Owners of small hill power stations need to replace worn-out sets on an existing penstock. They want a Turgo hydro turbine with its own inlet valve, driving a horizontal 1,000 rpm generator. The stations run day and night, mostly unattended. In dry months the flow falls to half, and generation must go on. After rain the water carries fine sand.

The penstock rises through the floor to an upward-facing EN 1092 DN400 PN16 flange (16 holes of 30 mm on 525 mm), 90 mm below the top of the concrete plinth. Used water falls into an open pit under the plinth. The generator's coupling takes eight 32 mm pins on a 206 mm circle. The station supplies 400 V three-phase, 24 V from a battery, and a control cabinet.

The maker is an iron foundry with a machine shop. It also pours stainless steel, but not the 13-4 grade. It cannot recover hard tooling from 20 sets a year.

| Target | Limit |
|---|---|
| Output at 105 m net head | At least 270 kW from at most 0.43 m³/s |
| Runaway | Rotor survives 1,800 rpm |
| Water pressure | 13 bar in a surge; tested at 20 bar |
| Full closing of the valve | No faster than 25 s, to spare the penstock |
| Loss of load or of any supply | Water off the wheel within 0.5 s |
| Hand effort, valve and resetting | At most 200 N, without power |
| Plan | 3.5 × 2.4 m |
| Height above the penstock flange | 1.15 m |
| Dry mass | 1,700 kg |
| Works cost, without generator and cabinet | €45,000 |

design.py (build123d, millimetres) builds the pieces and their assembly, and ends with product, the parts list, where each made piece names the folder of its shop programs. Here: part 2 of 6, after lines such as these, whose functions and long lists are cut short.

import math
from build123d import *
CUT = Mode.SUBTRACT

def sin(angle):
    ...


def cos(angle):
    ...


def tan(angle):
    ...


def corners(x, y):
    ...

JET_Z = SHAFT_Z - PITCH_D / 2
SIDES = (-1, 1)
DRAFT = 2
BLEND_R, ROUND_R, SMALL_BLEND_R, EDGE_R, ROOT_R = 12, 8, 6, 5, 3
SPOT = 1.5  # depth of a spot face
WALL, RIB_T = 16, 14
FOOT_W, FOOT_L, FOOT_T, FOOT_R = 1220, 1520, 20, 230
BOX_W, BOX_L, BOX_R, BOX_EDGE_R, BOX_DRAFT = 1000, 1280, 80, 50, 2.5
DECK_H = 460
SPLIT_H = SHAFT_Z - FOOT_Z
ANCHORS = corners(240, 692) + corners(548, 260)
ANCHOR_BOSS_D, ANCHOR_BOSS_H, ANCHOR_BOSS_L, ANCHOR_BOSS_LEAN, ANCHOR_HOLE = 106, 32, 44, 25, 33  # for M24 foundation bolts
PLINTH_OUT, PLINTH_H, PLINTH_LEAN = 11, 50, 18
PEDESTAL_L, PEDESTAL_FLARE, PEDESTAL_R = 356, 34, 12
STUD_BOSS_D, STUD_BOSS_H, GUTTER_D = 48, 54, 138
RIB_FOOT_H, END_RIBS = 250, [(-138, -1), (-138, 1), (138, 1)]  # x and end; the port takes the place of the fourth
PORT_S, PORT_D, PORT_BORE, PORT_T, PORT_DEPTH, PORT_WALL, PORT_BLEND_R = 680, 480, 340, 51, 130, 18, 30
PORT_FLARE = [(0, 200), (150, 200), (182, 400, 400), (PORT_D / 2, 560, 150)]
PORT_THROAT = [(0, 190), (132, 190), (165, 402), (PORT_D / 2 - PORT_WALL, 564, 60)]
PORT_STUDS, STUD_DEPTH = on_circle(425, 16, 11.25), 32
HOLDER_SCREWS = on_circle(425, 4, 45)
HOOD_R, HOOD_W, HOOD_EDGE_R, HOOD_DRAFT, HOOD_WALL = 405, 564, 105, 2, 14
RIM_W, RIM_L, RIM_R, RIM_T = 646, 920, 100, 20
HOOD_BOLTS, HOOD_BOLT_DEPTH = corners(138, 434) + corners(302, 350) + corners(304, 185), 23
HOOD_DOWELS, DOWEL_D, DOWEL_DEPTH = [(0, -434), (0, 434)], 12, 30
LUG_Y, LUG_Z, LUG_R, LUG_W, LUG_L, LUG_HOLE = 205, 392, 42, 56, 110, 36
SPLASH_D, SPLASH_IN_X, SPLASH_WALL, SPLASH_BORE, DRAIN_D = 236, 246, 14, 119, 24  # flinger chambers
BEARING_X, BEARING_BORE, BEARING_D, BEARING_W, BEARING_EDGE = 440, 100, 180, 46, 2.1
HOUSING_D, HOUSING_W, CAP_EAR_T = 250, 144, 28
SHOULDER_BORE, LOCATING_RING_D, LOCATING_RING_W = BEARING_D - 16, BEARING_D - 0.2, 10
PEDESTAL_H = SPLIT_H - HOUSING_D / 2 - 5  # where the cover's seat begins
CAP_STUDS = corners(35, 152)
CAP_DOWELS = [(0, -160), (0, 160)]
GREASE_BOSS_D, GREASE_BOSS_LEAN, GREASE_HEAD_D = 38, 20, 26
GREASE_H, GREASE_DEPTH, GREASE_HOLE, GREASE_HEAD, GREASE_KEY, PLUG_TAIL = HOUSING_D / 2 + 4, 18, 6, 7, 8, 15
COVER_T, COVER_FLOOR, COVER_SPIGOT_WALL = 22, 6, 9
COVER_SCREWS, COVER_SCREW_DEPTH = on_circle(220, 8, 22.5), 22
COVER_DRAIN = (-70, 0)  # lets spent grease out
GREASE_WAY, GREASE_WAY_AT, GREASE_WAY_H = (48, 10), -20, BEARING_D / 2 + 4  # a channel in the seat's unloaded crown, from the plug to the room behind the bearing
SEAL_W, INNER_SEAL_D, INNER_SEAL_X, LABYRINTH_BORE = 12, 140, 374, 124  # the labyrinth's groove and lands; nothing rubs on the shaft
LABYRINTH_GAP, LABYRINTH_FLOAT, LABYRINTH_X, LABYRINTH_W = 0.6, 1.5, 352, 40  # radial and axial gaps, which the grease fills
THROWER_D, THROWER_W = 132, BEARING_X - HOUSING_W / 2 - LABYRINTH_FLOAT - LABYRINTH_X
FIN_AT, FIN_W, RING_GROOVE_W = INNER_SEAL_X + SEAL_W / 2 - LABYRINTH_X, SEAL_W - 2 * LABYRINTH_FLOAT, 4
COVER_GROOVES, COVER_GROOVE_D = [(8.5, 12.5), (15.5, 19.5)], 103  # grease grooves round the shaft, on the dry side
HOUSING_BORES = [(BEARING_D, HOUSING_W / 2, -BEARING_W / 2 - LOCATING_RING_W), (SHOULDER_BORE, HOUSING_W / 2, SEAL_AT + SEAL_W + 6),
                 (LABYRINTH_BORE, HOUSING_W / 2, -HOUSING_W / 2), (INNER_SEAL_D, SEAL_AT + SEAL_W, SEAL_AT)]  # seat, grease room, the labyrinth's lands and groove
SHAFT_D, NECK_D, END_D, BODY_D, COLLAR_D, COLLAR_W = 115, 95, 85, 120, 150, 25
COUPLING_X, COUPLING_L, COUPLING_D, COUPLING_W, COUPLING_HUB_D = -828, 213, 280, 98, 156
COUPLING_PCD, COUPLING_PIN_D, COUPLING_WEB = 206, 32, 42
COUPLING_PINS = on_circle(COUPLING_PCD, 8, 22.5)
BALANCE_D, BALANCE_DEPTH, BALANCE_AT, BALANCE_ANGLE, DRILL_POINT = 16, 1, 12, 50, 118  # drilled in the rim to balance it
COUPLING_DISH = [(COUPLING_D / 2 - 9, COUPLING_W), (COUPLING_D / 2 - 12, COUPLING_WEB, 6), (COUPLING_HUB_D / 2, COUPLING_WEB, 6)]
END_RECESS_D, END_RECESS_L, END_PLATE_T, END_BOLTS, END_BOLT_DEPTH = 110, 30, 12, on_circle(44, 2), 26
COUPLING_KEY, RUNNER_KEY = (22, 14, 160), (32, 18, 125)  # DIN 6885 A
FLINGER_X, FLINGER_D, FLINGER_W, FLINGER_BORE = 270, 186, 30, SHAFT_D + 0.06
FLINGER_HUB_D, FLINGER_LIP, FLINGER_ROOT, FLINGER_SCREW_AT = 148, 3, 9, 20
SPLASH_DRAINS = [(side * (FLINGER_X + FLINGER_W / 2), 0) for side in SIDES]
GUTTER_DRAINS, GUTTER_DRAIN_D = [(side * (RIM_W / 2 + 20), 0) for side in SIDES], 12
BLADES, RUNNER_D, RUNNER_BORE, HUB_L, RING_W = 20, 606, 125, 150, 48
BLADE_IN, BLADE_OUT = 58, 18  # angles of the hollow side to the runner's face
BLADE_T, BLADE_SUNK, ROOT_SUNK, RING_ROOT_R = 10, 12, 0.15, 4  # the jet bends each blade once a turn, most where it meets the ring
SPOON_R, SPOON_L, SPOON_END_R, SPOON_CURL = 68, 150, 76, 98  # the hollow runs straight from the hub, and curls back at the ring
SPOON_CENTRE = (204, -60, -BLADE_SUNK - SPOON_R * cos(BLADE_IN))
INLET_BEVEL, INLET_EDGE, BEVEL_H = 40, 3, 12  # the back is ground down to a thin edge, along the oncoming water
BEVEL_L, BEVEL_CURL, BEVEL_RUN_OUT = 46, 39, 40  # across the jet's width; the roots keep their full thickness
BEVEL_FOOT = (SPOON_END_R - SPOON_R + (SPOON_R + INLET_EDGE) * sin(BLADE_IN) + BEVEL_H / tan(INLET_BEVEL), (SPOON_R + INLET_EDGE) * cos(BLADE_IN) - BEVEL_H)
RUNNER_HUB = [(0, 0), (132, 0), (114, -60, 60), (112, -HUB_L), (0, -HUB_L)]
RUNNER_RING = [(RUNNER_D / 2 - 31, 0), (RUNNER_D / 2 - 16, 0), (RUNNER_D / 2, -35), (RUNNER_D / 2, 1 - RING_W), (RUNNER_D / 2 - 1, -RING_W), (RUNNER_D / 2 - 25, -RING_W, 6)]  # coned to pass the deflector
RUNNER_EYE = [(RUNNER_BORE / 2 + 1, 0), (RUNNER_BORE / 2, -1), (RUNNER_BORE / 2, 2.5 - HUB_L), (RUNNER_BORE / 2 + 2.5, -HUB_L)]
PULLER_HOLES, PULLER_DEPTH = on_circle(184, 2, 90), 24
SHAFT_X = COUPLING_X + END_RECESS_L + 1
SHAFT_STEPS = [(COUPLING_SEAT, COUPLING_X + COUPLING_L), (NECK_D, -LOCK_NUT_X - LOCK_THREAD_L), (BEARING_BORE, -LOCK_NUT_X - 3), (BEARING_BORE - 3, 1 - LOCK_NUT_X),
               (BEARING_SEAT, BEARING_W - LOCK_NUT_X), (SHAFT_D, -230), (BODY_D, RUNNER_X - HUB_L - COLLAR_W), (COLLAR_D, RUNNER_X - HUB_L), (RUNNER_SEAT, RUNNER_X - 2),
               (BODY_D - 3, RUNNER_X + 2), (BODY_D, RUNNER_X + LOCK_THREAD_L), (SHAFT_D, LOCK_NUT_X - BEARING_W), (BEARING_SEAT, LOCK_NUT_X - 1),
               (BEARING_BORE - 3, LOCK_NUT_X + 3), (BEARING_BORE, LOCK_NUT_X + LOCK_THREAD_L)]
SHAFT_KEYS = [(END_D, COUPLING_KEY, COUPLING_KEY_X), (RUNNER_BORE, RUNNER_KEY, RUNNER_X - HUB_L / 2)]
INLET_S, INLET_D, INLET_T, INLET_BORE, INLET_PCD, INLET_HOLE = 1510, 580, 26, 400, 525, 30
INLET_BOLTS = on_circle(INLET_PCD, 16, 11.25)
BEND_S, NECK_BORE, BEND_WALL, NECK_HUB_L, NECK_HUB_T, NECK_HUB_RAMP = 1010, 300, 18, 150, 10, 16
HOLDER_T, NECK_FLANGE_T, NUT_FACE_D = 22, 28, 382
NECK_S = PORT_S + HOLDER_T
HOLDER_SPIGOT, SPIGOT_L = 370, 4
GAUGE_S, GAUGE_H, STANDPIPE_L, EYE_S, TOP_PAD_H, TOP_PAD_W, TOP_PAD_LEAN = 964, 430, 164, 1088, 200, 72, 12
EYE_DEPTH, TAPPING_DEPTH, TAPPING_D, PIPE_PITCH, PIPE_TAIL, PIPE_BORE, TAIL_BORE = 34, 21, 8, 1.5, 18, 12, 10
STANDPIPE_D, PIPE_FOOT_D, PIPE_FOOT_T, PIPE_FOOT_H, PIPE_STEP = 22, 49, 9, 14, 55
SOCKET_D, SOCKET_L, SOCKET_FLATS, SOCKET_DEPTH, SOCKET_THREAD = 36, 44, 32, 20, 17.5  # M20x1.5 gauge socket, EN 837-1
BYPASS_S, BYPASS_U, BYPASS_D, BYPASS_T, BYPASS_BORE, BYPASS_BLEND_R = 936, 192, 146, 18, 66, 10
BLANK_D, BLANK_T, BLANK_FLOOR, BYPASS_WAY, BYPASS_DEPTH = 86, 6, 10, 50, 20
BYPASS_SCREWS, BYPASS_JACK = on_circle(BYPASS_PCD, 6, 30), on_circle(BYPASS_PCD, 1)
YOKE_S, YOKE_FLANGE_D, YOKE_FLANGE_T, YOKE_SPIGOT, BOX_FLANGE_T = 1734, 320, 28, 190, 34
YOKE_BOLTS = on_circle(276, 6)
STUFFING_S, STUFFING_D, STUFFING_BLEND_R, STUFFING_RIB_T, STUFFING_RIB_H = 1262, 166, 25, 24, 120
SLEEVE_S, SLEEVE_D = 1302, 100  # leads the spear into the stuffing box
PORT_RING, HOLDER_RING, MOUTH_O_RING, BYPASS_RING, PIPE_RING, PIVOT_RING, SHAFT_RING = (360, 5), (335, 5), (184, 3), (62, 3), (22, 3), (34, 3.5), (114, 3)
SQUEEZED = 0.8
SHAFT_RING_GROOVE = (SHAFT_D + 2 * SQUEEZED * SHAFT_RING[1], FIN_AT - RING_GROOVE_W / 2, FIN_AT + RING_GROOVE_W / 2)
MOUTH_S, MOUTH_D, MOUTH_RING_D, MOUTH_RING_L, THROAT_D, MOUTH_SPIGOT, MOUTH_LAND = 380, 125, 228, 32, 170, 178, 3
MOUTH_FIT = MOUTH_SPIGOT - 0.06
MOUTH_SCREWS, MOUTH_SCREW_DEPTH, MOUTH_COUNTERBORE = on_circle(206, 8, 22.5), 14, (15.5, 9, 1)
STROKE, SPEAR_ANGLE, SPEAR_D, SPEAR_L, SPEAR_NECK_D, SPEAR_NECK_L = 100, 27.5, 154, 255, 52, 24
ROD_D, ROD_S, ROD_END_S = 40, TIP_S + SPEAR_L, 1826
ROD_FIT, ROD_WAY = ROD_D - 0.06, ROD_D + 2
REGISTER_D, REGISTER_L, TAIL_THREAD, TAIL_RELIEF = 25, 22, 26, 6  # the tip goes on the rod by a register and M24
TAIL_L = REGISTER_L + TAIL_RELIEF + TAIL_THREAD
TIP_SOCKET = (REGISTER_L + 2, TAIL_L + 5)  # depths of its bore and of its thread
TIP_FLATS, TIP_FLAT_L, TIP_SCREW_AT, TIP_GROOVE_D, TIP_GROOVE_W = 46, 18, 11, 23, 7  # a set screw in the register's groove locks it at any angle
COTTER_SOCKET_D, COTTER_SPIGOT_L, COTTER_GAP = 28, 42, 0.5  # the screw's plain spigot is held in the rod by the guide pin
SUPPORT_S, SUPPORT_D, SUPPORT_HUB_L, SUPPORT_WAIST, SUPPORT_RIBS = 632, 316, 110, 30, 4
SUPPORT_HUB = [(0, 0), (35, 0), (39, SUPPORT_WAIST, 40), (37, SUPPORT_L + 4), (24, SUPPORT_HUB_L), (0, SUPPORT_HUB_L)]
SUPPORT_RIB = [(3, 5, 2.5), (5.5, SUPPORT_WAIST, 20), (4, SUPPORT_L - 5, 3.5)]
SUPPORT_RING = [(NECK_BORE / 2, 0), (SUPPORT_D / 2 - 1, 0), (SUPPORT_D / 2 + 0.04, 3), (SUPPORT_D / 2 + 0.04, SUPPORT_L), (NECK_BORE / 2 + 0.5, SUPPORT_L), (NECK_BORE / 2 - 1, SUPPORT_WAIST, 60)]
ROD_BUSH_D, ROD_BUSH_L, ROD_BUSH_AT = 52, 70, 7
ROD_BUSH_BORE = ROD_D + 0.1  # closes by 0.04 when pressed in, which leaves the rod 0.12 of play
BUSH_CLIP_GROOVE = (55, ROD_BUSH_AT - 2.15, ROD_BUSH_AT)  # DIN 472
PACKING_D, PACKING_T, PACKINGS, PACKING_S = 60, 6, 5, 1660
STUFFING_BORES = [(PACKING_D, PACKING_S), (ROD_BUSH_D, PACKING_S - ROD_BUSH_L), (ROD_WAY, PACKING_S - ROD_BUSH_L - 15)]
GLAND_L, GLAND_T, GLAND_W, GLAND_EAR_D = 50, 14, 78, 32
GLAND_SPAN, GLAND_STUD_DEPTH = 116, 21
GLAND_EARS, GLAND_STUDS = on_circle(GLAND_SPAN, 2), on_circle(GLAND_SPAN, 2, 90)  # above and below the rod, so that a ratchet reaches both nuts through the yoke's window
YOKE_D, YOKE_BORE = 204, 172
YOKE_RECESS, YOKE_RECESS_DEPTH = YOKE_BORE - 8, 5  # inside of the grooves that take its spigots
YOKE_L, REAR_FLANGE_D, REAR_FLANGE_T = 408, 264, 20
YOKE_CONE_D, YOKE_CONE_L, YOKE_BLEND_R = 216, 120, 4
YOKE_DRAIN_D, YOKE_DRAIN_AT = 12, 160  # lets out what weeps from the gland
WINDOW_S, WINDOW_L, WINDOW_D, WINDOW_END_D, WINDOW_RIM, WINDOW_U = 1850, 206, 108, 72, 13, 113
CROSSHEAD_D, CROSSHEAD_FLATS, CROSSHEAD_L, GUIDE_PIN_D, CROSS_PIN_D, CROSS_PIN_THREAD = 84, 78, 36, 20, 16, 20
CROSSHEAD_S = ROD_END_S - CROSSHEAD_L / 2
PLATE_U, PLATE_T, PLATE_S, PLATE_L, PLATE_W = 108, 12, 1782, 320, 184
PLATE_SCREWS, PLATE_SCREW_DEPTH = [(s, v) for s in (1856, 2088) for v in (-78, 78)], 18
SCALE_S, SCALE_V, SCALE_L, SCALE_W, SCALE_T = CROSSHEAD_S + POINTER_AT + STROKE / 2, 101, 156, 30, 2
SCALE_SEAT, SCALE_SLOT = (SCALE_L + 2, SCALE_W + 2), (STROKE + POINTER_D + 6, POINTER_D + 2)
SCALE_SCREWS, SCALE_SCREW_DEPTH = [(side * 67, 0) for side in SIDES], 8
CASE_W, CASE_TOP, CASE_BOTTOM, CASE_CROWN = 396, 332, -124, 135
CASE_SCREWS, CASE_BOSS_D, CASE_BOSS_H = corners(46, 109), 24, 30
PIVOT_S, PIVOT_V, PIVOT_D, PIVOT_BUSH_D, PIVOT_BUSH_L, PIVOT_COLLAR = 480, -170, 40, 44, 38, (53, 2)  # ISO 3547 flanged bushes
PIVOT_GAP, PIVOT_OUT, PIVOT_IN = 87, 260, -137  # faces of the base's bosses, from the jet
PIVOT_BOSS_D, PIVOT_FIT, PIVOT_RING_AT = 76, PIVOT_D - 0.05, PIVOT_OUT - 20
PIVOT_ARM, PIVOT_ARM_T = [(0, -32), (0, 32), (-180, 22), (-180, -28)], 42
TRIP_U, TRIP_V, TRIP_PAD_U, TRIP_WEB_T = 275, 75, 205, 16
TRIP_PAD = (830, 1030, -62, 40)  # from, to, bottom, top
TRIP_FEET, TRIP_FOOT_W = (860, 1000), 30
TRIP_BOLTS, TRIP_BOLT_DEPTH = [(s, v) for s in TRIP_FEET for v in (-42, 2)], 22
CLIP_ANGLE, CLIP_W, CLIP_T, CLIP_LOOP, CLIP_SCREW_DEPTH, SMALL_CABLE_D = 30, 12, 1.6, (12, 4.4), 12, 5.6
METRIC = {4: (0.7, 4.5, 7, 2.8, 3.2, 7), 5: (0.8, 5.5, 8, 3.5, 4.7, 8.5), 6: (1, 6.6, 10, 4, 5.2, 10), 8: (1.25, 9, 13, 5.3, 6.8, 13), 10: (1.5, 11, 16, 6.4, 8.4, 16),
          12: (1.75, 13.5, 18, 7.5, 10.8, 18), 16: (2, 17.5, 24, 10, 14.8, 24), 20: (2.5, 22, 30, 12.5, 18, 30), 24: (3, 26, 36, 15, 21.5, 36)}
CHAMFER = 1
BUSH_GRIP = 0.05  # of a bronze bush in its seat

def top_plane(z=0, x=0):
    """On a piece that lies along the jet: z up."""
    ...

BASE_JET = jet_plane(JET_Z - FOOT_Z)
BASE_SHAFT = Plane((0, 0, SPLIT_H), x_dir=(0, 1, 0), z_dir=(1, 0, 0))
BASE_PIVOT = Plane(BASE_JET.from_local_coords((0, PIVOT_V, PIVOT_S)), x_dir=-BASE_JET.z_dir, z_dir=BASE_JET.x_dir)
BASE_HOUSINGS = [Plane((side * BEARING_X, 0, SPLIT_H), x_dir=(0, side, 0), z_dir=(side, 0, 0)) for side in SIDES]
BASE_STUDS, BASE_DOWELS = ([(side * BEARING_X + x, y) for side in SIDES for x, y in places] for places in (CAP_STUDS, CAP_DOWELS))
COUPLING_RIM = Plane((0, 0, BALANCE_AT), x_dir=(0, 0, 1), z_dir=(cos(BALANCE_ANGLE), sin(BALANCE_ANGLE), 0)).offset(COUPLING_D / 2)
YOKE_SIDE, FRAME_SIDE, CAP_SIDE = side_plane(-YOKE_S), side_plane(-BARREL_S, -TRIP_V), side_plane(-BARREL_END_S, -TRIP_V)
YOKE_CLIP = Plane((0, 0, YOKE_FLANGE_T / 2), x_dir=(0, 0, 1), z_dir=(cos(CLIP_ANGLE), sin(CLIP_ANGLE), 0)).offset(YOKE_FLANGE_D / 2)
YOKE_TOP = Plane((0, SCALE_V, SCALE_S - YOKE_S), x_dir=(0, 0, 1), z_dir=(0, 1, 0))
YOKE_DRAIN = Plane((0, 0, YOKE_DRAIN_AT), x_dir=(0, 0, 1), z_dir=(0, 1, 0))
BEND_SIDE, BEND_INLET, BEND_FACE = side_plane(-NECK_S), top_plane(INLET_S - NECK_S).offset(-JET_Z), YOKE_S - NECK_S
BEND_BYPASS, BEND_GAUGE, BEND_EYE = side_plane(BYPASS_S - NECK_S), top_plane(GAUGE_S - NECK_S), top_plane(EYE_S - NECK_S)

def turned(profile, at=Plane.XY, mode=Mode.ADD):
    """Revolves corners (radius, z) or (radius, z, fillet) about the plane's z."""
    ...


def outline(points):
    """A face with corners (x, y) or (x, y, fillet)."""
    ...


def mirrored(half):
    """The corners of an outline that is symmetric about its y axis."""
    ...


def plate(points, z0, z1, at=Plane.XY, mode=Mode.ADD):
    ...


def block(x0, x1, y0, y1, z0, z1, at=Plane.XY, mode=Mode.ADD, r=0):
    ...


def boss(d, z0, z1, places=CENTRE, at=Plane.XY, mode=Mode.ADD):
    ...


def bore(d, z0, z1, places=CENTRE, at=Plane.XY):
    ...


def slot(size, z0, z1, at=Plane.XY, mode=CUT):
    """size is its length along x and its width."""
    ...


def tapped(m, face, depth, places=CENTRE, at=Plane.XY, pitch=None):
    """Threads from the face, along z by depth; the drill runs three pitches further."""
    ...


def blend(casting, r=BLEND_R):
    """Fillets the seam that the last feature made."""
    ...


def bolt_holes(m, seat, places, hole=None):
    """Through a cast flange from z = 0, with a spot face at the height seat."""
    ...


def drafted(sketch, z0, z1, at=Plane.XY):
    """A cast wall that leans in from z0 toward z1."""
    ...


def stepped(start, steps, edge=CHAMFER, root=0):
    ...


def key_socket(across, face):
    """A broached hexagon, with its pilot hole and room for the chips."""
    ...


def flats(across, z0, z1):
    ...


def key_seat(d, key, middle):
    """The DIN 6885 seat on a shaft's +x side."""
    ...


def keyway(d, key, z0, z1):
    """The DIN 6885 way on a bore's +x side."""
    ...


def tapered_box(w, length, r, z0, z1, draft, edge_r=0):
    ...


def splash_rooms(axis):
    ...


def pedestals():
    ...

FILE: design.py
def anchor_boss():
    with BuildPart() as pad:
        block(-ANCHOR_BOSS_D, ANCHOR_BOSS_D, -ANCHOR_BOSS_D, ANCHOR_BOSS_D, 0, FOOT_T)
        with BuildSketch(Plane.XY.offset(FOOT_T)):
            SlotCenterPoint((-ANCHOR_BOSS_L / 2, 0), (0, 0), ANCHOR_BOSS_D)
        extrude(amount=ANCHOR_BOSS_H - FOOT_T, taper=ANCHOR_BOSS_LEAN)
        fillet(pad.faces().filter_by(Plane.XY).sort_by(Axis.Z)[1].inner_wires()[0].edges(), SMALL_BLEND_R)
        fillet(pad.edges().group_by(Axis.Z)[-1], EDGE_R)
        split(bisect_by=Plane.XY.offset(FOOT_T))
    return pad.part


def base_foot():
    wide, long = (size + 2 * PLINTH_OUT for size in (2 * (BEARING_X + PEDESTAL_FLARE) + HOUSING_W, PEDESTAL_L))
    with BuildPart() as foot:
        add(tapered_box(BOX_W + 2 * PLINTH_OUT, BOX_L + 2 * PLINTH_OUT, BOX_R + EDGE_R, 0, PLINTH_H, PLINTH_LEAN))
        add(tapered_box(wide, long, PEDESTAL_R + EDGE_R, 0, PLINTH_H, PLINTH_LEAN))
        fillet(foot.edges(Select.NEW).filter_by_position(Axis.Z, 1, PLINTH_H - 1), BLEND_R + EDGE_R)
        block(-FOOT_W / 2, FOOT_W / 2, -FOOT_L / 2, FOOT_L / 2, 0, FOOT_T, r=FOOT_R)
        top = foot.faces().filter_by(Plane.XY).sort_by(Axis.Z)[1]
        fillet(top.inner_wires()[0].edges(), BLEND_R)
        fillet(top.outer_wire().edges(), EDGE_R)
        with Locations(*[Pos(x, y) * Rot(0, 0, math.copysign(90, y) if abs(y) > BOX_L / 2 else 90 - math.copysign(90, x)) for x, y in ANCHORS]):
            add(anchor_boss())
    return foot.part


def base_ribs():
    """Brackets from the walls to the deck, beside the pedestals and under the ends of the hood's rim."""
    def bracket(wall, edge, side):
        low, high = (wall - WALL / 2 - z * tan(BOX_DRAFT) for z in (RIB_FOOT_H, DECK_H))
        return [(side * low, RIB_FOOT_H), (side * high, DECK_H - WALL / 2, BOX_EDGE_R - WALL / 2), (side * edge, DECK_H - WALL / 2)]

    with BuildPart() as ribs:
        for side, y in corners(1, (PEDESTAL_L + RIB_T) / 2):
            plate(bracket(BOX_W / 2, HOOD_W / 2, side), y - RIB_T / 2, y + RIB_T / 2, Plane.XZ)
        for x, side in END_RIBS:
            plate(bracket(BOX_L / 2, HOOD_R, side), x - RIB_T / 2, x + RIB_T / 2, Plane.YZ)
    return ribs.part


def base_troughs():
    """The lower halves of the flinger chambers and bearing housings, and the gutter between them."""
    inner, outer = BEARING_X - HOUSING_W / 2, BEARING_X + HOUSING_W / 2
    with BuildPart() as troughs:
        turned([(0, SPLASH_IN_X), (SPLASH_D / 2, SPLASH_IN_X, BLEND_R), (SPLASH_D / 2, RIM_W / 2, BLEND_R), (GUTTER_D / 2 + WALL, RIM_W / 2, SMALL_BLEND_R),
                (GUTTER_D / 2 + WALL, inner, SMALL_BLEND_R), (HOUSING_D / 2, inner, ROUND_R), (HOUSING_D / 2, outer), (0, outer)], BASE_SHAFT)
        block(RIM_W / 2, inner, -PEDESTAL_L / 2, PEDESTAL_L / 2, DECK_H, SPLIT_H + HOUSING_D, mode=CUT)
        split(bisect_by=Plane.XY.offset(SPLIT_H), keep=Keep.BOTTOM)
        mirror(about=Plane.YZ)
        boss(STUD_BOSS_D, SPLIT_H - STUD_BOSS_H, DECK_H, BASE_STUDS)
    return troughs.part


def base_casting():
    outer, throat, beyond = BEARING_X + HOUSING_W / 2 - WALL, PORT_D / 2 - PORT_WALL, PORT_S + PORT_DEPTH
    niche = [(outer + PEDESTAL_FLARE, 0), (outer, PEDESTAL_H, BLEND_R)]
    arm = (PIVOT_IN - PIVOT_GAP) / 2
    with BuildPart() as base:
        add(tapered_box(BOX_W, BOX_L, BOX_R, 0, DECK_H, BOX_DRAFT, BOX_EDGE_R))
        # Nozzle port, and the outer boss of the deflector's shaft
        turned([*PORT_FLARE, (PORT_D / 2, beyond), (0, beyond)], BASE_JET)
        blend(base, PORT_BLEND_R)
        boss(PIVOT_BOSS_D, PIVOT_GAP, PIVOT_OUT, at=BASE_PIVOT)
        blend(base, SMALL_BLEND_R)
        # Bearing pedestals, hood rim and foot
        add(pedestals())
        fillet(base.edges(Select.NEW).filter_by_position(Axis.Z, 1, SPLIT_H), BLEND_R)
        block(-RIM_W / 2, RIM_W / 2, -RIM_L / 2, RIM_L / 2, DECK_H - WALL, SPLIT_H, r=RIM_R)
        blend(base)
        bore(PORT_D + 2 * PORT_BLEND_R, PORT_S, beyond, at=BASE_JET)
        add(base_foot())
        # The pit, open to the tailrace
        add(tapered_box(BOX_W - 2 * WALL, BOX_L - 2 * WALL, BOX_R - WALL, 0, DECK_H - WALL, BOX_DRAFT, BOX_EDGE_R - WALL), mode=CUT)
        plate(mirrored(niche), WALL - PEDESTAL_L / 2, PEDESTAL_L / 2 - WALL, Plane.XZ, CUT)
        boss(PORT_D - BLEND_R, PORT_S - PORT_T, PORT_S, at=BASE_JET)
        turned([*PORT_THROAT, (throat, PORT_S - PORT_T, BLEND_R), (0, PORT_S - PORT_T)], BASE_JET, CUT)
        block(HOOD_WALL - HOOD_W / 2, HOOD_W / 2 - HOOD_WALL, HOOD_WALL - HOOD_R, HOOD_R - HOOD_WALL, DECK_H - 2 * WALL, SPLIT_H, mode=CUT, r=HOOD_EDGE_R - HOOD_WALL)
        add(base_ribs())
        add(base_troughs())
        for side in SIDES:
            bore(GUTTER_D, side * RIM_W / 2, side * (BEARING_X - HOUSING_W / 2), at=BASE_SHAFT)
        splash_rooms(BASE_SHAFT)
        # Bosses of the deflector's shaft, the inner one on an arm from the port
        boss(PIVOT_BOSS_D, PIVOT_GAP, PIVOT_OUT, at=BASE_PIVOT)
        boss(PIVOT_BOSS_D, PIVOT_IN, -PIVOT_GAP, at=BASE_PIVOT)
        plate(PIVOT_ARM, arm - PIVOT_ARM_T / 2, arm + PIVOT_ARM_T / 2, BASE_PIVOT)
    return base.part


def make_base():
    with BuildPart() as base:
        add(base_casting())
        for housing in BASE_HOUSINGS:
            for d, z0, z1 in HOUSING_BORES:
                bore(d, z0, z1, at=housing)
            tapped(10, HOUSING_W / 2, -COVER_SCREW_DEPTH, COVER_SCREWS[4:], housing)
        bore(SPLASH_BORE, -RIM_W / 2, RIM_W / 2, at=BASE_SHAFT)
        bore(DRAIN_D, SPLIT_H - SPLASH_D / 2 - 2, SPLIT_H, SPLASH_DRAINS)
        bore(GUTTER_DRAIN_D, SPLIT_H - SPLASH_D / 2, SPLIT_H, GUTTER_DRAINS)
        tapped(20, SPLIT_H, -STUD_DEPTH, BASE_STUDS)  # before the studs, these take the eye bolts that lift it
        tapped(16, SPLIT_H, -HOOD_BOLT_DEPTH, HOOD_BOLTS)
        bore(DOWEL_D, SPLIT_H - DOWEL_DEPTH, SPLIT_H, BASE_DOWELS + HOOD_DOWELS)
        bore(ANCHOR_HOLE, 0, ANCHOR_BOSS_H, ANCHORS)
        bore(PIVOT_BUSH_D, PIVOT_IN, PIVOT_OUT, at=BASE_PIVOT)
        bore(PORT_BORE, PORT_S - PORT_DEPTH, PORT_S, at=BASE_JET)
        tapped(20, PORT_S, -STUD_DEPTH, PORT_STUDS, BASE_JET)
    return base.part


def dome(inset):
    half, radius = HOOD_W / 2 - inset, HOOD_R - inset
    lean = 2 * radius * tan(HOOD_DRAFT)
    with BuildPart() as body:
        with BuildSketch(Plane.YZ):
            Circle(radius)
            split(bisect_by=Plane.XZ, keep=Keep.BOTTOM)
        extrude(amount=HOOD_W, both=True)
        plate([(-half, 0), (half, 0), (half - lean, 2 * radius), (lean - half, 2 * radius)], -2 * radius, 2 * radius, Plane.XZ, Mode.INTERSECT)
        fillet([e for e in body.edges() if e.center().Z > 1 and abs(e.center().X) > 1], HOOD_EDGE_R - inset)
    return body.part


def hood_casting():
    with BuildPart() as lug:
        with BuildSketch(Plane.YZ):
            SlotCenterPoint((0, -LUG_L / 2), (0, 0), 2 * LUG_R)
            Circle(LUG_HOLE / 2, mode=CUT)
        extrude(amount=LUG_W / 2, both=True)
        fillet(lug.faces().filter_by(Axis.X).edges(), EDGE_R)
    with BuildPart() as chambers:
        turned([(0, SPLASH_IN_X), (SPLASH_D / 2, SPLASH_IN_X, BLEND_R), (SPLASH_D / 2, RIM_W / 2 - 1, SPLASH_WALL), (0, RIM_W / 2 - 1)], Plane.YZ)
        split(bisect_by=Plane.XY)
        mirror(about=Plane.YZ)
    with BuildPart() as hood:
        add(dome(0))
        add(chambers.part)
        fillet(hood.edges(Select.NEW).filter_by_position(Axis.Z, 1, HOOD_R), BLEND_R)
        with Locations(*[(0, side * LUG_Y, LUG_Z) for side in SIDES]):
            add(lug.part)
        blend(hood, SMALL_BLEND_R)
        block(-RIM_W, RIM_W, -RIM_L, RIM_L, 0, RIM_T + SPOT)
        fillet(hood.faces().filter_by(Plane.XY).sort_by(Axis.Z)[1].inner_wires()[0].edges(), EDGE_R)
        block(-RIM_W / 2, RIM_W / 2, -RIM_L / 2, RIM_L / 2, 0, 2 * HOOD_R, mode=Mode.INTERSECT, r=RIM_R)
        add(dome(HOOD_WALL) - chambers.part, mode=CUT)
        splash_rooms(Plane.YZ)
    return hood.part


def make_hood():
    with BuildPart() as hood:
        add(hood_casting())
        bore(SPLASH_BORE, -RIM_W / 2, RIM_W / 2, at=Plane.YZ)
        bolt_holes(16, RIM_T, HOOD_BOLTS)
        bolt_holes(10, RIM_T, HOOD_DOWELS, DOWEL_D)
    return hood.part


def bearing_cap_casting():
    ear, top, crown, half = PEDESTAL_L / 2, CAP_EAR_T + SPOT, HOUSING_D / 2, HOUSING_W / 2
    root = GREASE_H - GREASE_DEPTH
    with BuildPart() as cap:
        with BuildSketch(Plane.YZ):
            Circle(crown)
            split(bisect_by=Plane.XZ, keep=Keep.BOTTOM)
            add(outline(mirrored([(ear, 0), (ear - top * tan(DRAFT), top)])))
            fillet([v for v in vertices() if v.Y > CAP_EAR_T and 0 < abs(v.X) < crown], SMALL_BLEND_R)
        extrude(amount=half, both=True)
        fillet(cap.edges().filter_by_position(Axis.Z, 1, CAP_EAR_T), PEDESTAL_R)
        fillet([e for e in cap.edges() if e.center().Z > CAP_EAR_T and (abs(e.center().X) > 1 or abs(e.center().Y) > ear - EDGE_R)], EDGE_R)
        turned([(0, root), (GREASE_BOSS_D / 2 + GREASE_DEPTH * tan(GREASE_BOSS_LEAN), root), (GREASE_BOSS_D / 2, GREASE_H), (0, GREASE_H)])
        blend(cap, EDGE_R)
    return cap.part


def make_bearing_cap():
    with BuildPart() as cap:
        add(bearing_cap_casting())
        for d, z0, z1 in HOUSING_BORES:
            bore(d, z0, z1, at=Plane.YZ)
        tapped(10, HOUSING_W / 2, -COVER_SCREW_DEPTH, COVER_SCREWS[:4], Plane.YZ)
        bolt_holes(20, CAP_EAR_T, CAP_STUDS)
        bolt_holes(10, CAP_EAR_T, CAP_DOWELS, DOWEL_D)
        tapped(16, GREASE_H, -GREASE_DEPTH, pitch=PIPE_PITCH)
        bore(GREASE_HOLE, 0, GREASE_H)
        slot(GREASE_WAY, 0, GREASE_WAY_H, Plane((GREASE_WAY_AT, 0, 0)))  # fresh grease crosses the rollers to the cover's drain
    return cap.part


def bearing_cover():
    spigot, seat, inner = (HOUSING_W - BEARING_W) / 2, BEARING_D / 2 - 0.05, BEARING_D / 2 - COVER_SPIGOT_WALL
    turned([(0, COVER_FLOOR), (inner - 2, COVER_FLOOR, 3), (inner, -spigot), (seat - 1, -spigot), (seat, 2 - spigot), (seat, 0),
            (HOUSING_D / 2, 0), (HOUSING_D / 2, COVER_T, 5), (0, COVER_T)])
    bore(METRIC[10][1], 0, COVER_T, COVER_SCREWS)
    bore(10, 0, COVER_T, [COVER_DRAIN])


def make_open_cover():
    with BuildPart() as cover:
        bearing_cover()
        bore(NECK_D + 2 * LABYRINTH_GAP, 0, COVER_T)
        for groove in COVER_GROOVES:
            bore(COVER_GROOVE_D, *groove)
    return cover.part


def make_blind_cover():
    with BuildPart() as cover:
        bearing_cover()
    return cover.part


def make_ring(inner, outer, width):
    with BuildPart() as ring:
        boss(outer, 0, width)
        bore(inner, 0, width)
    return ring.part


def make_locating_ring():
    return make_ring(SHOULDER_BORE, LOCATING_RING_D, LOCATING_RING_W)


def plug_tail(m, length):
    """The corners of a fine thread with its chamfer and relief, up to the shoulder at z = 0."""
    root, relief = m / 2 - 0.8 * PIPE_PITCH, -2 * PIPE_PITCH
    return [(0, -length), (root, -length), (m / 2, m / 2 - root - length), (m / 2, relief), (root, relief), (root, 0)]


def make_grease_plug():
    with BuildPart() as plug:
        turned([*plug_tail(16, PLUG_TAIL), (GREASE_HEAD_D / 2, 0), (GREASE_HEAD_D / 2, GREASE_HEAD, EDGE_R), (0, GREASE_HEAD)])
        key_socket(GREASE_KEY, GREASE_HEAD)
    return plug.part


# ---------------------------------------------------------------- rotor

def make_main_shaft():
    with BuildPart() as shaft:
        stepped(SHAFT_X, SHAFT_STEPS, 2, root=2)
        for seat in SHAFT_KEYS:
            key_seat(*seat)
        tapped(12, SHAFT_X, END_BOLT_DEPTH, END_BOLTS)
    return shaft.part


def blade_section():
    """x runs with the blade from the axis of its curl, y toward the inlet."""
    with BuildSketch() as section:
        with BuildLine(mode=Mode.PRIVATE):
            camber = CenterArc((SPOON_END_R - SPOON_R, 0), SPOON_R + BLADE_T / 2, BLADE_OUT - 90, 180 - BLADE_IN - BLADE_OUT)
        SlotArc(camber, BLADE_T)
    return section.sketch


def hub_core(under):
    """So far under the hub's face, with its cone drawn on past the inlet."""
    (nose, _), (waist, z, r), (tail, end) = RUNNER_HUB[1:-1]
    return [(0, -z), (2 * nose - waist - under, -z), (waist - under, z, r), (tail - under, end), (0, end)]


def ring_core(under):
    """So far under the ring's wetted faces, drawn on past the rim."""
    (mouth, _), (skirt, z, r) = RUNNER_RING[0], RUNNER_RING[-1]
    return [(mouth + under, 0), (mouth + RING_W, 0), (mouth + RING_W, z + under), (skirt + under, z + under, r - under)]


def runner_blade():
    """A spoon, filleted into hub and ring."""
    section, far_side = Plane.YZ * blade_section(), Plane.XY.rotated((0, 0, 180))
    with BuildPart() as blade:
        extrude(section, SPOON_L, dir=(-1, 0, 0))
        revolve(section, -Axis.Z, SPOON_CURL)
    with BuildPart() as rooted:
        add(Pos(SPOON_CENTRE) * blade.part)
        for core, r in ((hub_core, ROOT_R), (ring_core, RING_ROOT_R)):
            turned(core(2 * ROOT_SUNK), far_side)
            blend(rooted, r)
            turned(core(ROOT_SUNK), far_side, CUT)
    return rooted.part


def inlet_bevel():
    """What the grinder takes off the back of a blade."""
    (foot, z), rise = BEVEL_FOOT, BEVEL_H + BLADE_T
    wedge = Plane.YZ * outline([(foot, z), (foot, z + rise), (foot - rise / tan(INLET_BEVEL), z + rise)])

    def run_out(x, y, heading):
        return Plane((x, y, z), z_dir=(sin(heading), cos(heading), 1 / tan(INLET_BEVEL)))

    with BuildPart() as bevel:
        revolve(wedge, -Axis.Z, SPOON_CURL)
        split(bisect_by=run_out(foot * sin(BEVEL_CURL), foot * cos(BEVEL_CURL), BEVEL_CURL - BEVEL_RUN_OUT))
        extrude(wedge, SPOON_L, dir=(-1, 0, 0))
        split(bisect_by=run_out(-BEVEL_L, foot, BEVEL_RUN_OUT))
    return Pos(SPOON_CENTRE) * bevel.part


def bladed_wheel(blade, hub=RUNNER_HUB, ring=RUNNER_RING):
    with BuildPart() as runner:
        turned(hub)
        add([blade.rotate(Axis.Z, 360 * k / BLADES, transform=True) for k in range(BLADES)])
        turned(ring)
    return runner.part


def make_runner():
    with BuildPart() as blade:
        add(runner_blade())
        add(inlet_bevel(), mode=CUT)
    with BuildPart() as runner:
        add(bladed_wheel(blade.part))
        turned([(0, 0), *RUNNER_EYE, (0, -HUB_L)], mode=CUT)
        keyway(RUNNER_BORE, RUNNER_KEY, -HUB_L, 0)
        tapped(16, 0, -PULLER_DEPTH, PULLER_HOLES)
    return runner.part


def make_flinger():
    inner, hub = FLINGER_BORE / 2, FLINGER_HUB_D / 2
    with BuildPart() as flinger:
        turned([(inner, 0), (FLINGER_D / 2, 0), (FLINGER_D / 2, FLINGER_LIP), (hub, FLINGER_ROOT), (hub, FLINGER_W), (inner, FLINGER_W)])
        bore(8, 0, hub, [(0, FLINGER_SCREW_AT)], Plane.YZ)
    return flinger.part


def make_labyrinth_ring():
    """Its collar throws leaking water into the gutter; its fin runs clear in the housing's groove."""
    neck = LABYRINTH_BORE - 2 * LABYRINTH_GAP
    with BuildPart() as ring:
        stepped(0, [(THROWER_D, THROWER_W), (neck, FIN_AT - FIN_W / 2), (INNER_SEAL_D - 2 * LABYRINTH_GAP, FIN_AT + FIN_W / 2), (neck, LABYRINTH_W)], 0.5)
        bore(FLINGER_BORE, 0, LABYRINTH_W)
        bore(*SHAFT_RING_GROOVE)
        bore(6, 0, THROWER_D / 2, [(0, THROWER_W / 2)], Plane.YZ)
    return ring.part


def make_coupling_half():
    rim, hub, eye = COUPLING_D / 2, COUPLING_HUB_D / 2, END_D / 2
    with BuildPart() as coupling:
        turned([(eye, END_RECESS_L), (END_RECESS_D / 2, END_RECESS_L), (END_RECESS_D / 2, 0), (rim - 2, 0), (rim, 2), (rim, COUPLING_W - 2), (rim - 2, COUPLING_W), *COUPLING_DISH,
                (hub, COUPLING_L - 3), (hub - 3, COUPLING_L), (eye + 2, COUPLING_L), (eye, COUPLING_L - 2)])
        bore(COUPLING_PIN_D, 0, COUPLING_W, COUPLING_PINS)
        keyway(END_D, COUPLING_KEY, 0, COUPLING_L)
        turned([(0, 1), (BALANCE_D / 2, 1), (BALANCE_D / 2, -BALANCE_DEPTH), (0, -BALANCE_DEPTH - BALANCE_D / 2 / tan(DRILL_POINT / 2))], COUPLING_RIM, CUT)
    return coupling.part


def make_end_plate():
    """Draws the coupling against the shaft's shoulder."""
    with BuildPart() as disc:
        stepped(0, [(END_RECESS_D - 4, END_PLATE_T)])
        bore(METRIC[12][1], 0, END_PLATE_T, END_BOLTS)
    return disc.part


# ---------------------------------------------------------------- injector

def bend_body(wall):
    """The reducing quarter bend, wall outside its waterway; z from the neck's face."""
    neck, inlet = NECK_BORE / 2 + wall, INLET_BORE / 2 + wall
    run, drop = INLET_S - BEND_S, JET_Z - INLET_T
    sections = []
    for angle in range(0, 91, 15):
        inner, outer = (Vector(0, (drop + k * neck) * cos(angle) - drop, BEND_S - NECK_S + (run + k * inlet) * sin(angle)) for k in SIDES)
        down = (inner - outer).normalized()
        sections.append(Wire.make_circle((outer - inner).length / 2, Plane((inner + outer) / 2, x_dir=down, z_dir=down.cross(Vector(1, 0, 0)))))
    return Solid.make_loft(sections)


def bend_casting():
    neck, inlet, straight, back = NECK_BORE / 2 + BEND_WALL, INLET_BORE / 2 + BEND_WALL, BEND_S - NECK_S, BEND_FACE - BOX_FLANGE_T
    floor, root, rim = PACKING_S - ROD_BUSH_L - 10 - NECK_S, NECK_BORE / 2 - BEND_WALL, PORT_D / 2
    with BuildPart() as rib:
        plate([(STUFFING_S, STUFFING_RIB_H), (YOKE_S - BLEND_R, STUFFING_RIB_H), (YOKE_S - BLEND_R, -STUFFING_RIB_H), (INLET_S, -STUFFING_RIB_H)], -STUFFING_RIB_T / 2, STUFFING_RIB_T / 2, BEND_SIDE)
        fillet(rib.edges().filter_by(Axis.Z), ROUND_R)
    with BuildPart() as pad:
        with BuildSketch(top_plane((GAUGE_S + EYE_S) / 2 - NECK_S).offset(root)):
            SlotCenterToCenter(EYE_S - GAUGE_S, TOP_PAD_W + 2 * (TOP_PAD_H - root) * tan(TOP_PAD_LEAN), rotation=90)
        extrude(amount=TOP_PAD_H - root, taper=TOP_PAD_LEAN)
        fillet(pad.edges().group_by(Axis.Y)[-1], EDGE_R)
    with BuildPart() as bend:
        add(bend_body(BEND_WALL))
        # Stuffing box with its flange and ribs
        turned([(0, STUFFING_S - NECK_S), (STUFFING_D / 2, STUFFING_S - NECK_S), (STUFFING_D / 2, back, BLEND_R), (YOKE_FLANGE_D / 2, back, EDGE_R), (YOKE_FLANGE_D / 2, BEND_FACE), (0, BEND_FACE)],
               Plane.XY.rotated((0, 0, 90)))
        blend(bend, STUFFING_BLEND_R)
        add(rib.part)
        blend(bend, SMALL_BLEND_R)
        # Neck and inlet flanges
        turned([(0, 0), (rim, 0), (rim, NECK_FLANGE_T - 2), (rim - 2, NECK_FLANGE_T), (neck + NECK_HUB_T + 4, NECK_FLANGE_T, ROUND_R), (neck + NECK_HUB_T, NECK_HUB_L, BLEND_R),
                (neck, NECK_HUB_L + NECK_HUB_RAMP, BLEND_R), (neck, straight), (0, straight)], Plane.XY.rotated((0, 0, -90)))
        turned([(0, 0), (INLET_D / 2, 0), (INLET_D / 2, INLET_T, 3), (inlet + 5, INLET_T, 10), (inlet - 8, INLET_T + 20), (0, INLET_T + 20)], BEND_INLET)
        # Pads for gauge, eye bolt, bypass and trip unit
        add(pad.part)
        blend(bend)
        boss(BYPASS_D, root, BYPASS_U, at=BEND_BYPASS)
        blend(bend, BYPASS_BLEND_R)
        for s in TRIP_FEET:
            block(s - TRIP_FOOT_W / 2, s + TRIP_FOOT_W / 2, *TRIP_PAD[2:], -TRIP_PAD_U, -root, BEND_SIDE, r=10)
            blend(bend, SMALL_BLEND_R)
        # Waterway
        bore(NECK_BORE, 0, straight, at=Plane.XY.rotated((0, 0, -90)))
        add(bend_body(0), mode=CUT)
        bore(INLET_BORE, 0, INLET_T, at=Plane(BEND_INLET.origin, x_dir=(0, 0, -1), z_dir=BEND_INLET.z_dir))
        turned([(0, SLEEVE_S - NECK_S), (SLEEVE_D / 2 + 4, SLEEVE_S - NECK_S), (SLEEVE_D / 2, floor, 15), (0, floor)], mode=CUT)
    return bend.part

def make_inlet_bend():
    with BuildPart() as bend:
        add(bend_casting())
        for d, floor in STUFFING_BORES:
            bore(d, floor - NECK_S, BEND_FACE)
        with Locations((0, 0, BEND_FACE - YOKE_RECESS_DEPTH)):
            add(make_ring(YOKE_RECESS, YOKE_SPIGOT, YOKE_RECESS_DEPTH), mode=CUT)
        bore(20, BEND_FACE - BOX_FLANGE_T, BEND_FACE, YOKE_BOLTS)
        tapped(12, BEND_FACE, -GLAND_STUD_DEPTH, GLAND_STUDS)
        bore(HOLDER_SPIGOT, 0, SPIGOT_L)
        bore(METRIC[20][1], 0, NECK_FLANGE_T, PORT_STUDS)
        bore(METRIC[10][1], 0, NECK_FLANGE_T, HOLDER_SCREWS)
        bore(INLET_HOLE, 0, INLET_T, INLET_BOLTS, BEND_INLET)
        tapped(20, TOP_PAD_H, -EYE_DEPTH, at=BEND_EYE)
        tapped(20, TOP_PAD_H, -TAPPING_DEPTH, at=BEND_GAUGE, pitch=PIPE_PITCH)
        bore(PIPE_RING[0] + 2 * PIPE_RING[1], TOP_PAD_H - SQUEEZED * PIPE_RING[1], TOP_PAD_H, at=BEND_GAUGE)
        bore(TAPPING_D, 0, TOP_PAD_H, at=BEND_GAUGE)
        bore(BYPASS_WAY, 0, BYPASS_U, at=BEND_BYPASS)
        tapped(10, BYPASS_U, -BYPASS_DEPTH, BYPASS_SCREWS, BEND_BYPASS)
        tapped(12, -TRIP_PAD_U, TRIP_BOLT_DEPTH, TRIP_BOLTS, BEND_SIDE)
    return bend.part


def face_groove(ring, face, way):
    """The section of an O-ring's groove; way is the sign of z into the metal."""
    inner, outer, floor = ring[0] / 2 - 0.3 * ring[1], ring[0] / 2 + ring[1], face + way * SQUEEZED * ring[1]
    return [(inner, face), (outer, face), (outer, floor), (inner, floor)]


HOLDER_FRONT = MOUTH_S + MOUTH_RING_L - PORT_S
HOLDER_GROOVES = [face_groove(HOLDER_RING, HOLDER_T + SPIGOT_L, -1), face_groove(PORT_RING, 0, 1), face_groove(MOUTH_O_RING, HOLDER_FRONT, 1)]


def holder_profile():
    front, back, seat = HOLDER_FRONT, HOLDER_T + SPIGOT_L, SUPPORT_S - PORT_S
    pilot, spigot, rim = PORT_BORE / 2 - 0.05, HOLDER_SPIGOT / 2 - 0.05, PORT_D / 2
    return [(MOUTH_SPIGOT / 2, front + 0.6), (MOUTH_SPIGOT / 2 + 0.6, front), (MOUTH_RING_D / 2, front), (126, front + 70), (pilot - 4, seat - 20), (pilot - 4, -42), (pilot, -34), (pilot, 0),
            (rim - CHAMFER, 0), (rim, CHAMFER), (rim, HOLDER_T - CHAMFER), (rim - CHAMFER, HOLDER_T), (spigot, HOLDER_T), (spigot, back - CHAMFER), (spigot - CHAMFER, back),
            (SUPPORT_D / 2, back), (SUPPORT_D / 2, seat), (NECK_BORE / 2, seat), (NECK_BORE / 2, seat - 20, 100), (108, front + 70, 200),
            (THROAT_D / 2, front + SPIGOT_L), (MOUTH_SPIGOT / 2, front + SPIGOT_L)]


def make_nozzle_holder():
    with BuildPart() as holder:
        turned(holder_profile())
        for groove in HOLDER_GROOVES:
            turned(groove, mode=CUT)
        bore(METRIC[20][1], 0, HOLDER_T, PORT_STUDS)
        bore(10, 0, HOLDER_T, HOLDER_SCREWS)
        tapped(8, HOLDER_FRONT, MOUTH_SCREW_DEPTH, MOUTH_SCREWS)
    return holder.part


def make_mouth_ring():
    mouth, outer, spigot, back = MOUTH_D / 2, MOUTH_RING_D / 2, MOUTH_FIT / 2, MOUTH_RING_L + SPIGOT_L - 0.5
    d, depth, corner = MOUTH_COUNTERBORE
    with BuildPart() as ring:
        turned([(mouth, 0), (outer - 1, 0), (outer, 1), (outer, MOUTH_RING_L), (spigot, MOUTH_RING_L, 0.6), (spigot, back - 0.5), (spigot - 0.5, back), (THROAT_D / 2, back),
                (mouth + 5 * tan(SPEAR_ANGLE), MOUTH_LAND + 5), (mouth, MOUTH_LAND)])
        bore(METRIC[8][1], 0, MOUTH_RING_L, MOUTH_SCREWS)
        for x, y in MOUTH_SCREWS:
            turned([(0, 0), (d / 2, 0), (d / 2, depth, corner), (0, depth)], Plane((x, y, 0)), CUT)
    return ring.part


def make_spear_tip():
    crown, neck = SPEAR_D / 2 + 9, SPEAR_NECK_D / 2
    with BuildPart() as tip:
        turned([(0, 2), (2 * tan(SPEAR_ANGLE), 2), (crown, crown / tan(SPEAR_ANGLE), 44), (neck, SPEAR_L - SPEAR_NECK_L, 12), (neck, SPEAR_L), (0, SPEAR_L)])
        tapped(24, SPEAR_L, -TIP_SOCKET[1])
        bore(REGISTER_D, SPEAR_L - TIP_SOCKET[0], SPEAR_L)
        flats(TIP_FLATS, SPEAR_L - TIP_FLAT_L, SPEAR_L)
        bore(6, 0, neck, [(0, SPEAR_L - TIP_SCREW_AT)], Plane.YZ)
    return tip.part


def make_spear_rod():
    """A bar through its cross hole holds it while the tip is drawn tight."""
    length, register = ROD_END_S - ROD_S, REGISTER_D - 0.03
    with BuildPart() as rod:
        stepped(-TAIL_L, [(24, TAIL_THREAD - TAIL_L), (19.6, -REGISTER_L), (register, -TIP_SCREW_AT - TIP_GROOVE_W / 2), (TIP_GROOVE_D, TIP_GROOVE_W / 2 - TIP_SCREW_AT), (register, 0),
                          (ROD_FIT, length)], 2, root=0.5)
        bore(COTTER_SOCKET_D, length - COTTER_SPIGOT_L - 2, length)
        bore(CROSS_PIN_D, -ROD_D, ROD_D, [(0, CROSSHEAD_S - ROD_S)], Plane.YZ)
    return rod.part


def support_casting(hub=SUPPORT_HUB, ring=SUPPORT_RING):
    """Streamlined ribs straighten the water behind the bend."""
    with BuildPart() as rib:
        plate(mirrored(SUPPORT_RIB), ROD_BUSH_D / 2, (NECK_BORE + SUPPORT_D) / 4, Plane.YZ)
    with BuildPart() as support:
        turned(hub)
        turned(ring)
        with PolarLocations(0, SUPPORT_RIBS, 180 / SUPPORT_RIBS):
            add(rib.part)
        blend(support, ROOT_R)
    return support.part


def make_rod_support():
    with BuildPart() as support:
        add(support_casting())
        bore(ROD_WAY, 0, SUPPORT_HUB_L)
        bore(ROD_BUSH_D, 0, ROD_BUSH_AT + ROD_BUSH_L)
        bore(*BUSH_CLIP_GROOVE)
    return support.part


def make_rod_bush():
    with BuildPart() as bush:
        stepped(0, [(ROD_BUSH_D + BUSH_GRIP, ROD_BUSH_L)])
        bore(ROD_BUSH_BORE, 0, ROD_BUSH_L)
    return bush.part


def belt(d0, d1, length):
    """The outline round two circles, the second at length along x."""
    angle = math.degrees(math.acos((d0 - d1) / 2 / length))
    near, far = ([(x + d / 2 * cos(angle), side * d / 2 * sin(angle)) for side in SIDES] for x, d in ((0, d0), (length, d1)))
    with BuildSketch() as face:
        with BuildLine():
            Line(near[0], far[0])
            ThreePointArc(far[0], (length + d1 / 2, 0), far[1])
            Line(far[1], near[1])
            ThreePointArc(near[1], (-d0 / 2, 0), near[0])
        make_face()
    return face.sketch


def gland_outline():
    half = belt(GLAND_W, GLAND_EAR_D, GLAND_SPAN / 2)
    with BuildSketch() as oval:
        with PolarLocations(0, 2):
            add(half)
    return oval.sketch


def make_gland_follower():
    with BuildPart() as gland:
        stepped(0, [(PACKING_D - 0.2, GLAND_L - GLAND_T + CHAMFER)])
        drafted(gland_outline(), GLAND_L, GLAND_L - GLAND_T)
        bore(ROD_D + 0.5, 0, GLAND_L)
        bore(METRIC[12][1], 0, GLAND_L, GLAND_EARS)
    return gland.part


def make_bypass_flange():
    with BuildPart() as flange:
        stepped(0, [(BYPASS_D, BYPASS_T)])
        bore(BYPASS_BORE, 0, BYPASS_T)
        bore(BLANK_D, 0, BLANK_T)
        bore(METRIC[10][1], 0, BYPASS_T, BYPASS_SCREWS)
        bore(8, 0, BYPASS_T, BYPASS_JACK)  # a screw here jacks it off its seat
    return flange.part


def make_bypass_blank():
    """Clamped under the flange until a bypass pipe is fitted."""
    rim, cup = BLANK_D / 2 - 0.2, BYPASS_BORE / 2 - 0.2
    with BuildPart() as blank:
        turned([(0, 0), (rim, 0), (rim, BLANK_T), (cup, BLANK_T), (cup, BYPASS_T), (cup - 3, BYPASS_T), (cup - 5, BLANK_FLOOR, ROOT_R), (0, BLANK_FLOOR)])
        turned(face_groove(BYPASS_RING, 0, 1), mode=CUT)
    return blank.part


def make_standpipe():
    socket = STANDPIPE_L - SOCKET_L
    with BuildPart() as pipe:
        turned([*plug_tail(20, PIPE_TAIL), (PIPE_FOOT_D / 2, 0), (PIPE_FOOT_D / 2, PIPE_FOOT_T, 4), (STANDPIPE_D / 2, PIPE_FOOT_H), (STANDPIPE_D / 2, socket),
                (SOCKET_D / 2, socket + 3), (SOCKET_D / 2, STANDPIPE_L, 2), (0, STANDPIPE_L)])
        flats(SOCKET_FLATS, socket, STANDPIPE_L)
        bore(20, STANDPIPE_L - SOCKET_THREAD, STANDPIPE_L)
        bore(20 - PIPE_PITCH, STANDPIPE_L - SOCKET_DEPTH, STANDPIPE_L)
        bore(PIPE_BORE, PIPE_STEP, STANDPIPE_L)
        bore(TAIL_BORE, -PIPE_TAIL, PIPE_STEP)
    return pipe.part


# ---------------------------------------------------------------- spear actuator

def yoke_window(rim):
    return YOKE_SIDE * Pos(WINDOW_S, 0) * belt(WINDOW_D + 2 * rim, WINDOW_END_D + 2 * rim, WINDOW_L)


def yoke_profile():
    outer, spigot, rim, rear = YOKE_D / 2, YOKE_SPIGOT / 2 - 0.04, YOKE_FLANGE_D / 2, YOKE_L - REAR_FLANGE_T
    return [(YOKE_BORE / 2, -SPIGOT_L), (spigot - 1, -SPIGOT_L), (spigot, 1 - SPIGOT_L), (spigot, 0), (rim - 1, 0), (rim, 1), (rim, YOKE_FLANGE_T - 2), (rim - 2, YOKE_FLANGE_T),
            (YOKE_CONE_D / 2, YOKE_FLANGE_T, EDGE_R), (outer, YOKE_CONE_L, YOKE_D), (outer, rear, YOKE_BLEND_R), (REAR_FLANGE_D / 2, rear), (REAR_FLANGE_D / 2, YOKE_L),
            (spigot, YOKE_L), (spigot, YOKE_L + SPIGOT_L - 1), (spigot - 1, YOKE_L + SPIGOT_L), (YOKE_BORE / 2, YOKE_L + SPIGOT_L)]


def yoke_casting():
    frame, window = yoke_window(WINDOW_RIM), yoke_window(0)
    with BuildPart() as yoke:
        turned(yoke_profile(), Plane.XY.rotated((0, 0, -90)))
        boss(YOKE_BORE, 0, YOKE_L)
        extrude(frame, WINDOW_U, dir=YOKE_SIDE.z_dir)
        blend(yoke, YOKE_BLEND_R)
        fillet(yoke.faces().filter_by(Axis.X).edges(), YOKE_BLEND_R / 2)
        block(PLATE_S, PLATE_S + PLATE_L, -PLATE_W / 2, PLATE_W / 2, -2 * PLATE_U, 0, YOKE_SIDE, r=BLEND_R)
        blend(yoke, YOKE_BLEND_R)
        block(PLATE_S - YOKE_BLEND_R, PLATE_S + PLATE_L + YOKE_BLEND_R, -PLATE_W, PLATE_W, -2 * PLATE_U, -PLATE_U, YOKE_SIDE, CUT)
        block(-YOKE_D, YOKE_D, -YOKE_D, CASE_BOTTOM, YOKE_L - REAR_FLANGE_T, YOKE_L, mode=CUT)
        bore(YOKE_BORE, 0, YOKE_L)
        extrude(window, YOKE_D, both=True, mode=CUT)
    return yoke.part


def make_yoke():
    with BuildPart() as yoke:
        add(yoke_casting())
        bore(METRIC[20][1], 0, YOKE_FLANGE_T, YOKE_BOLTS)
        bore(METRIC[12][1], YOKE_L - REAR_FLANGE_T, YOKE_L, CASE_SCREWS)
        tapped(10, -PLATE_U, PLATE_SCREW_DEPTH, PLATE_SCREWS, YOKE_SIDE)
        tapped(6, 0, -CLIP_SCREW_DEPTH, at=YOKE_CLIP)
        bore(YOKE_DRAIN_D, -YOKE_D, 0, at=YOKE_DRAIN)
        for size, floor in ((SCALE_SLOT, -SCALE_V / 2), (SCALE_SEAT, 0)):
            slot(size, floor, YOKE_CONE_D / 2 - SCALE_V, YOKE_TOP)
        tapped(4, 0, -SCALE_SCREW_DEPTH, SCALE_SCREWS, YOKE_TOP)
    return yoke.part
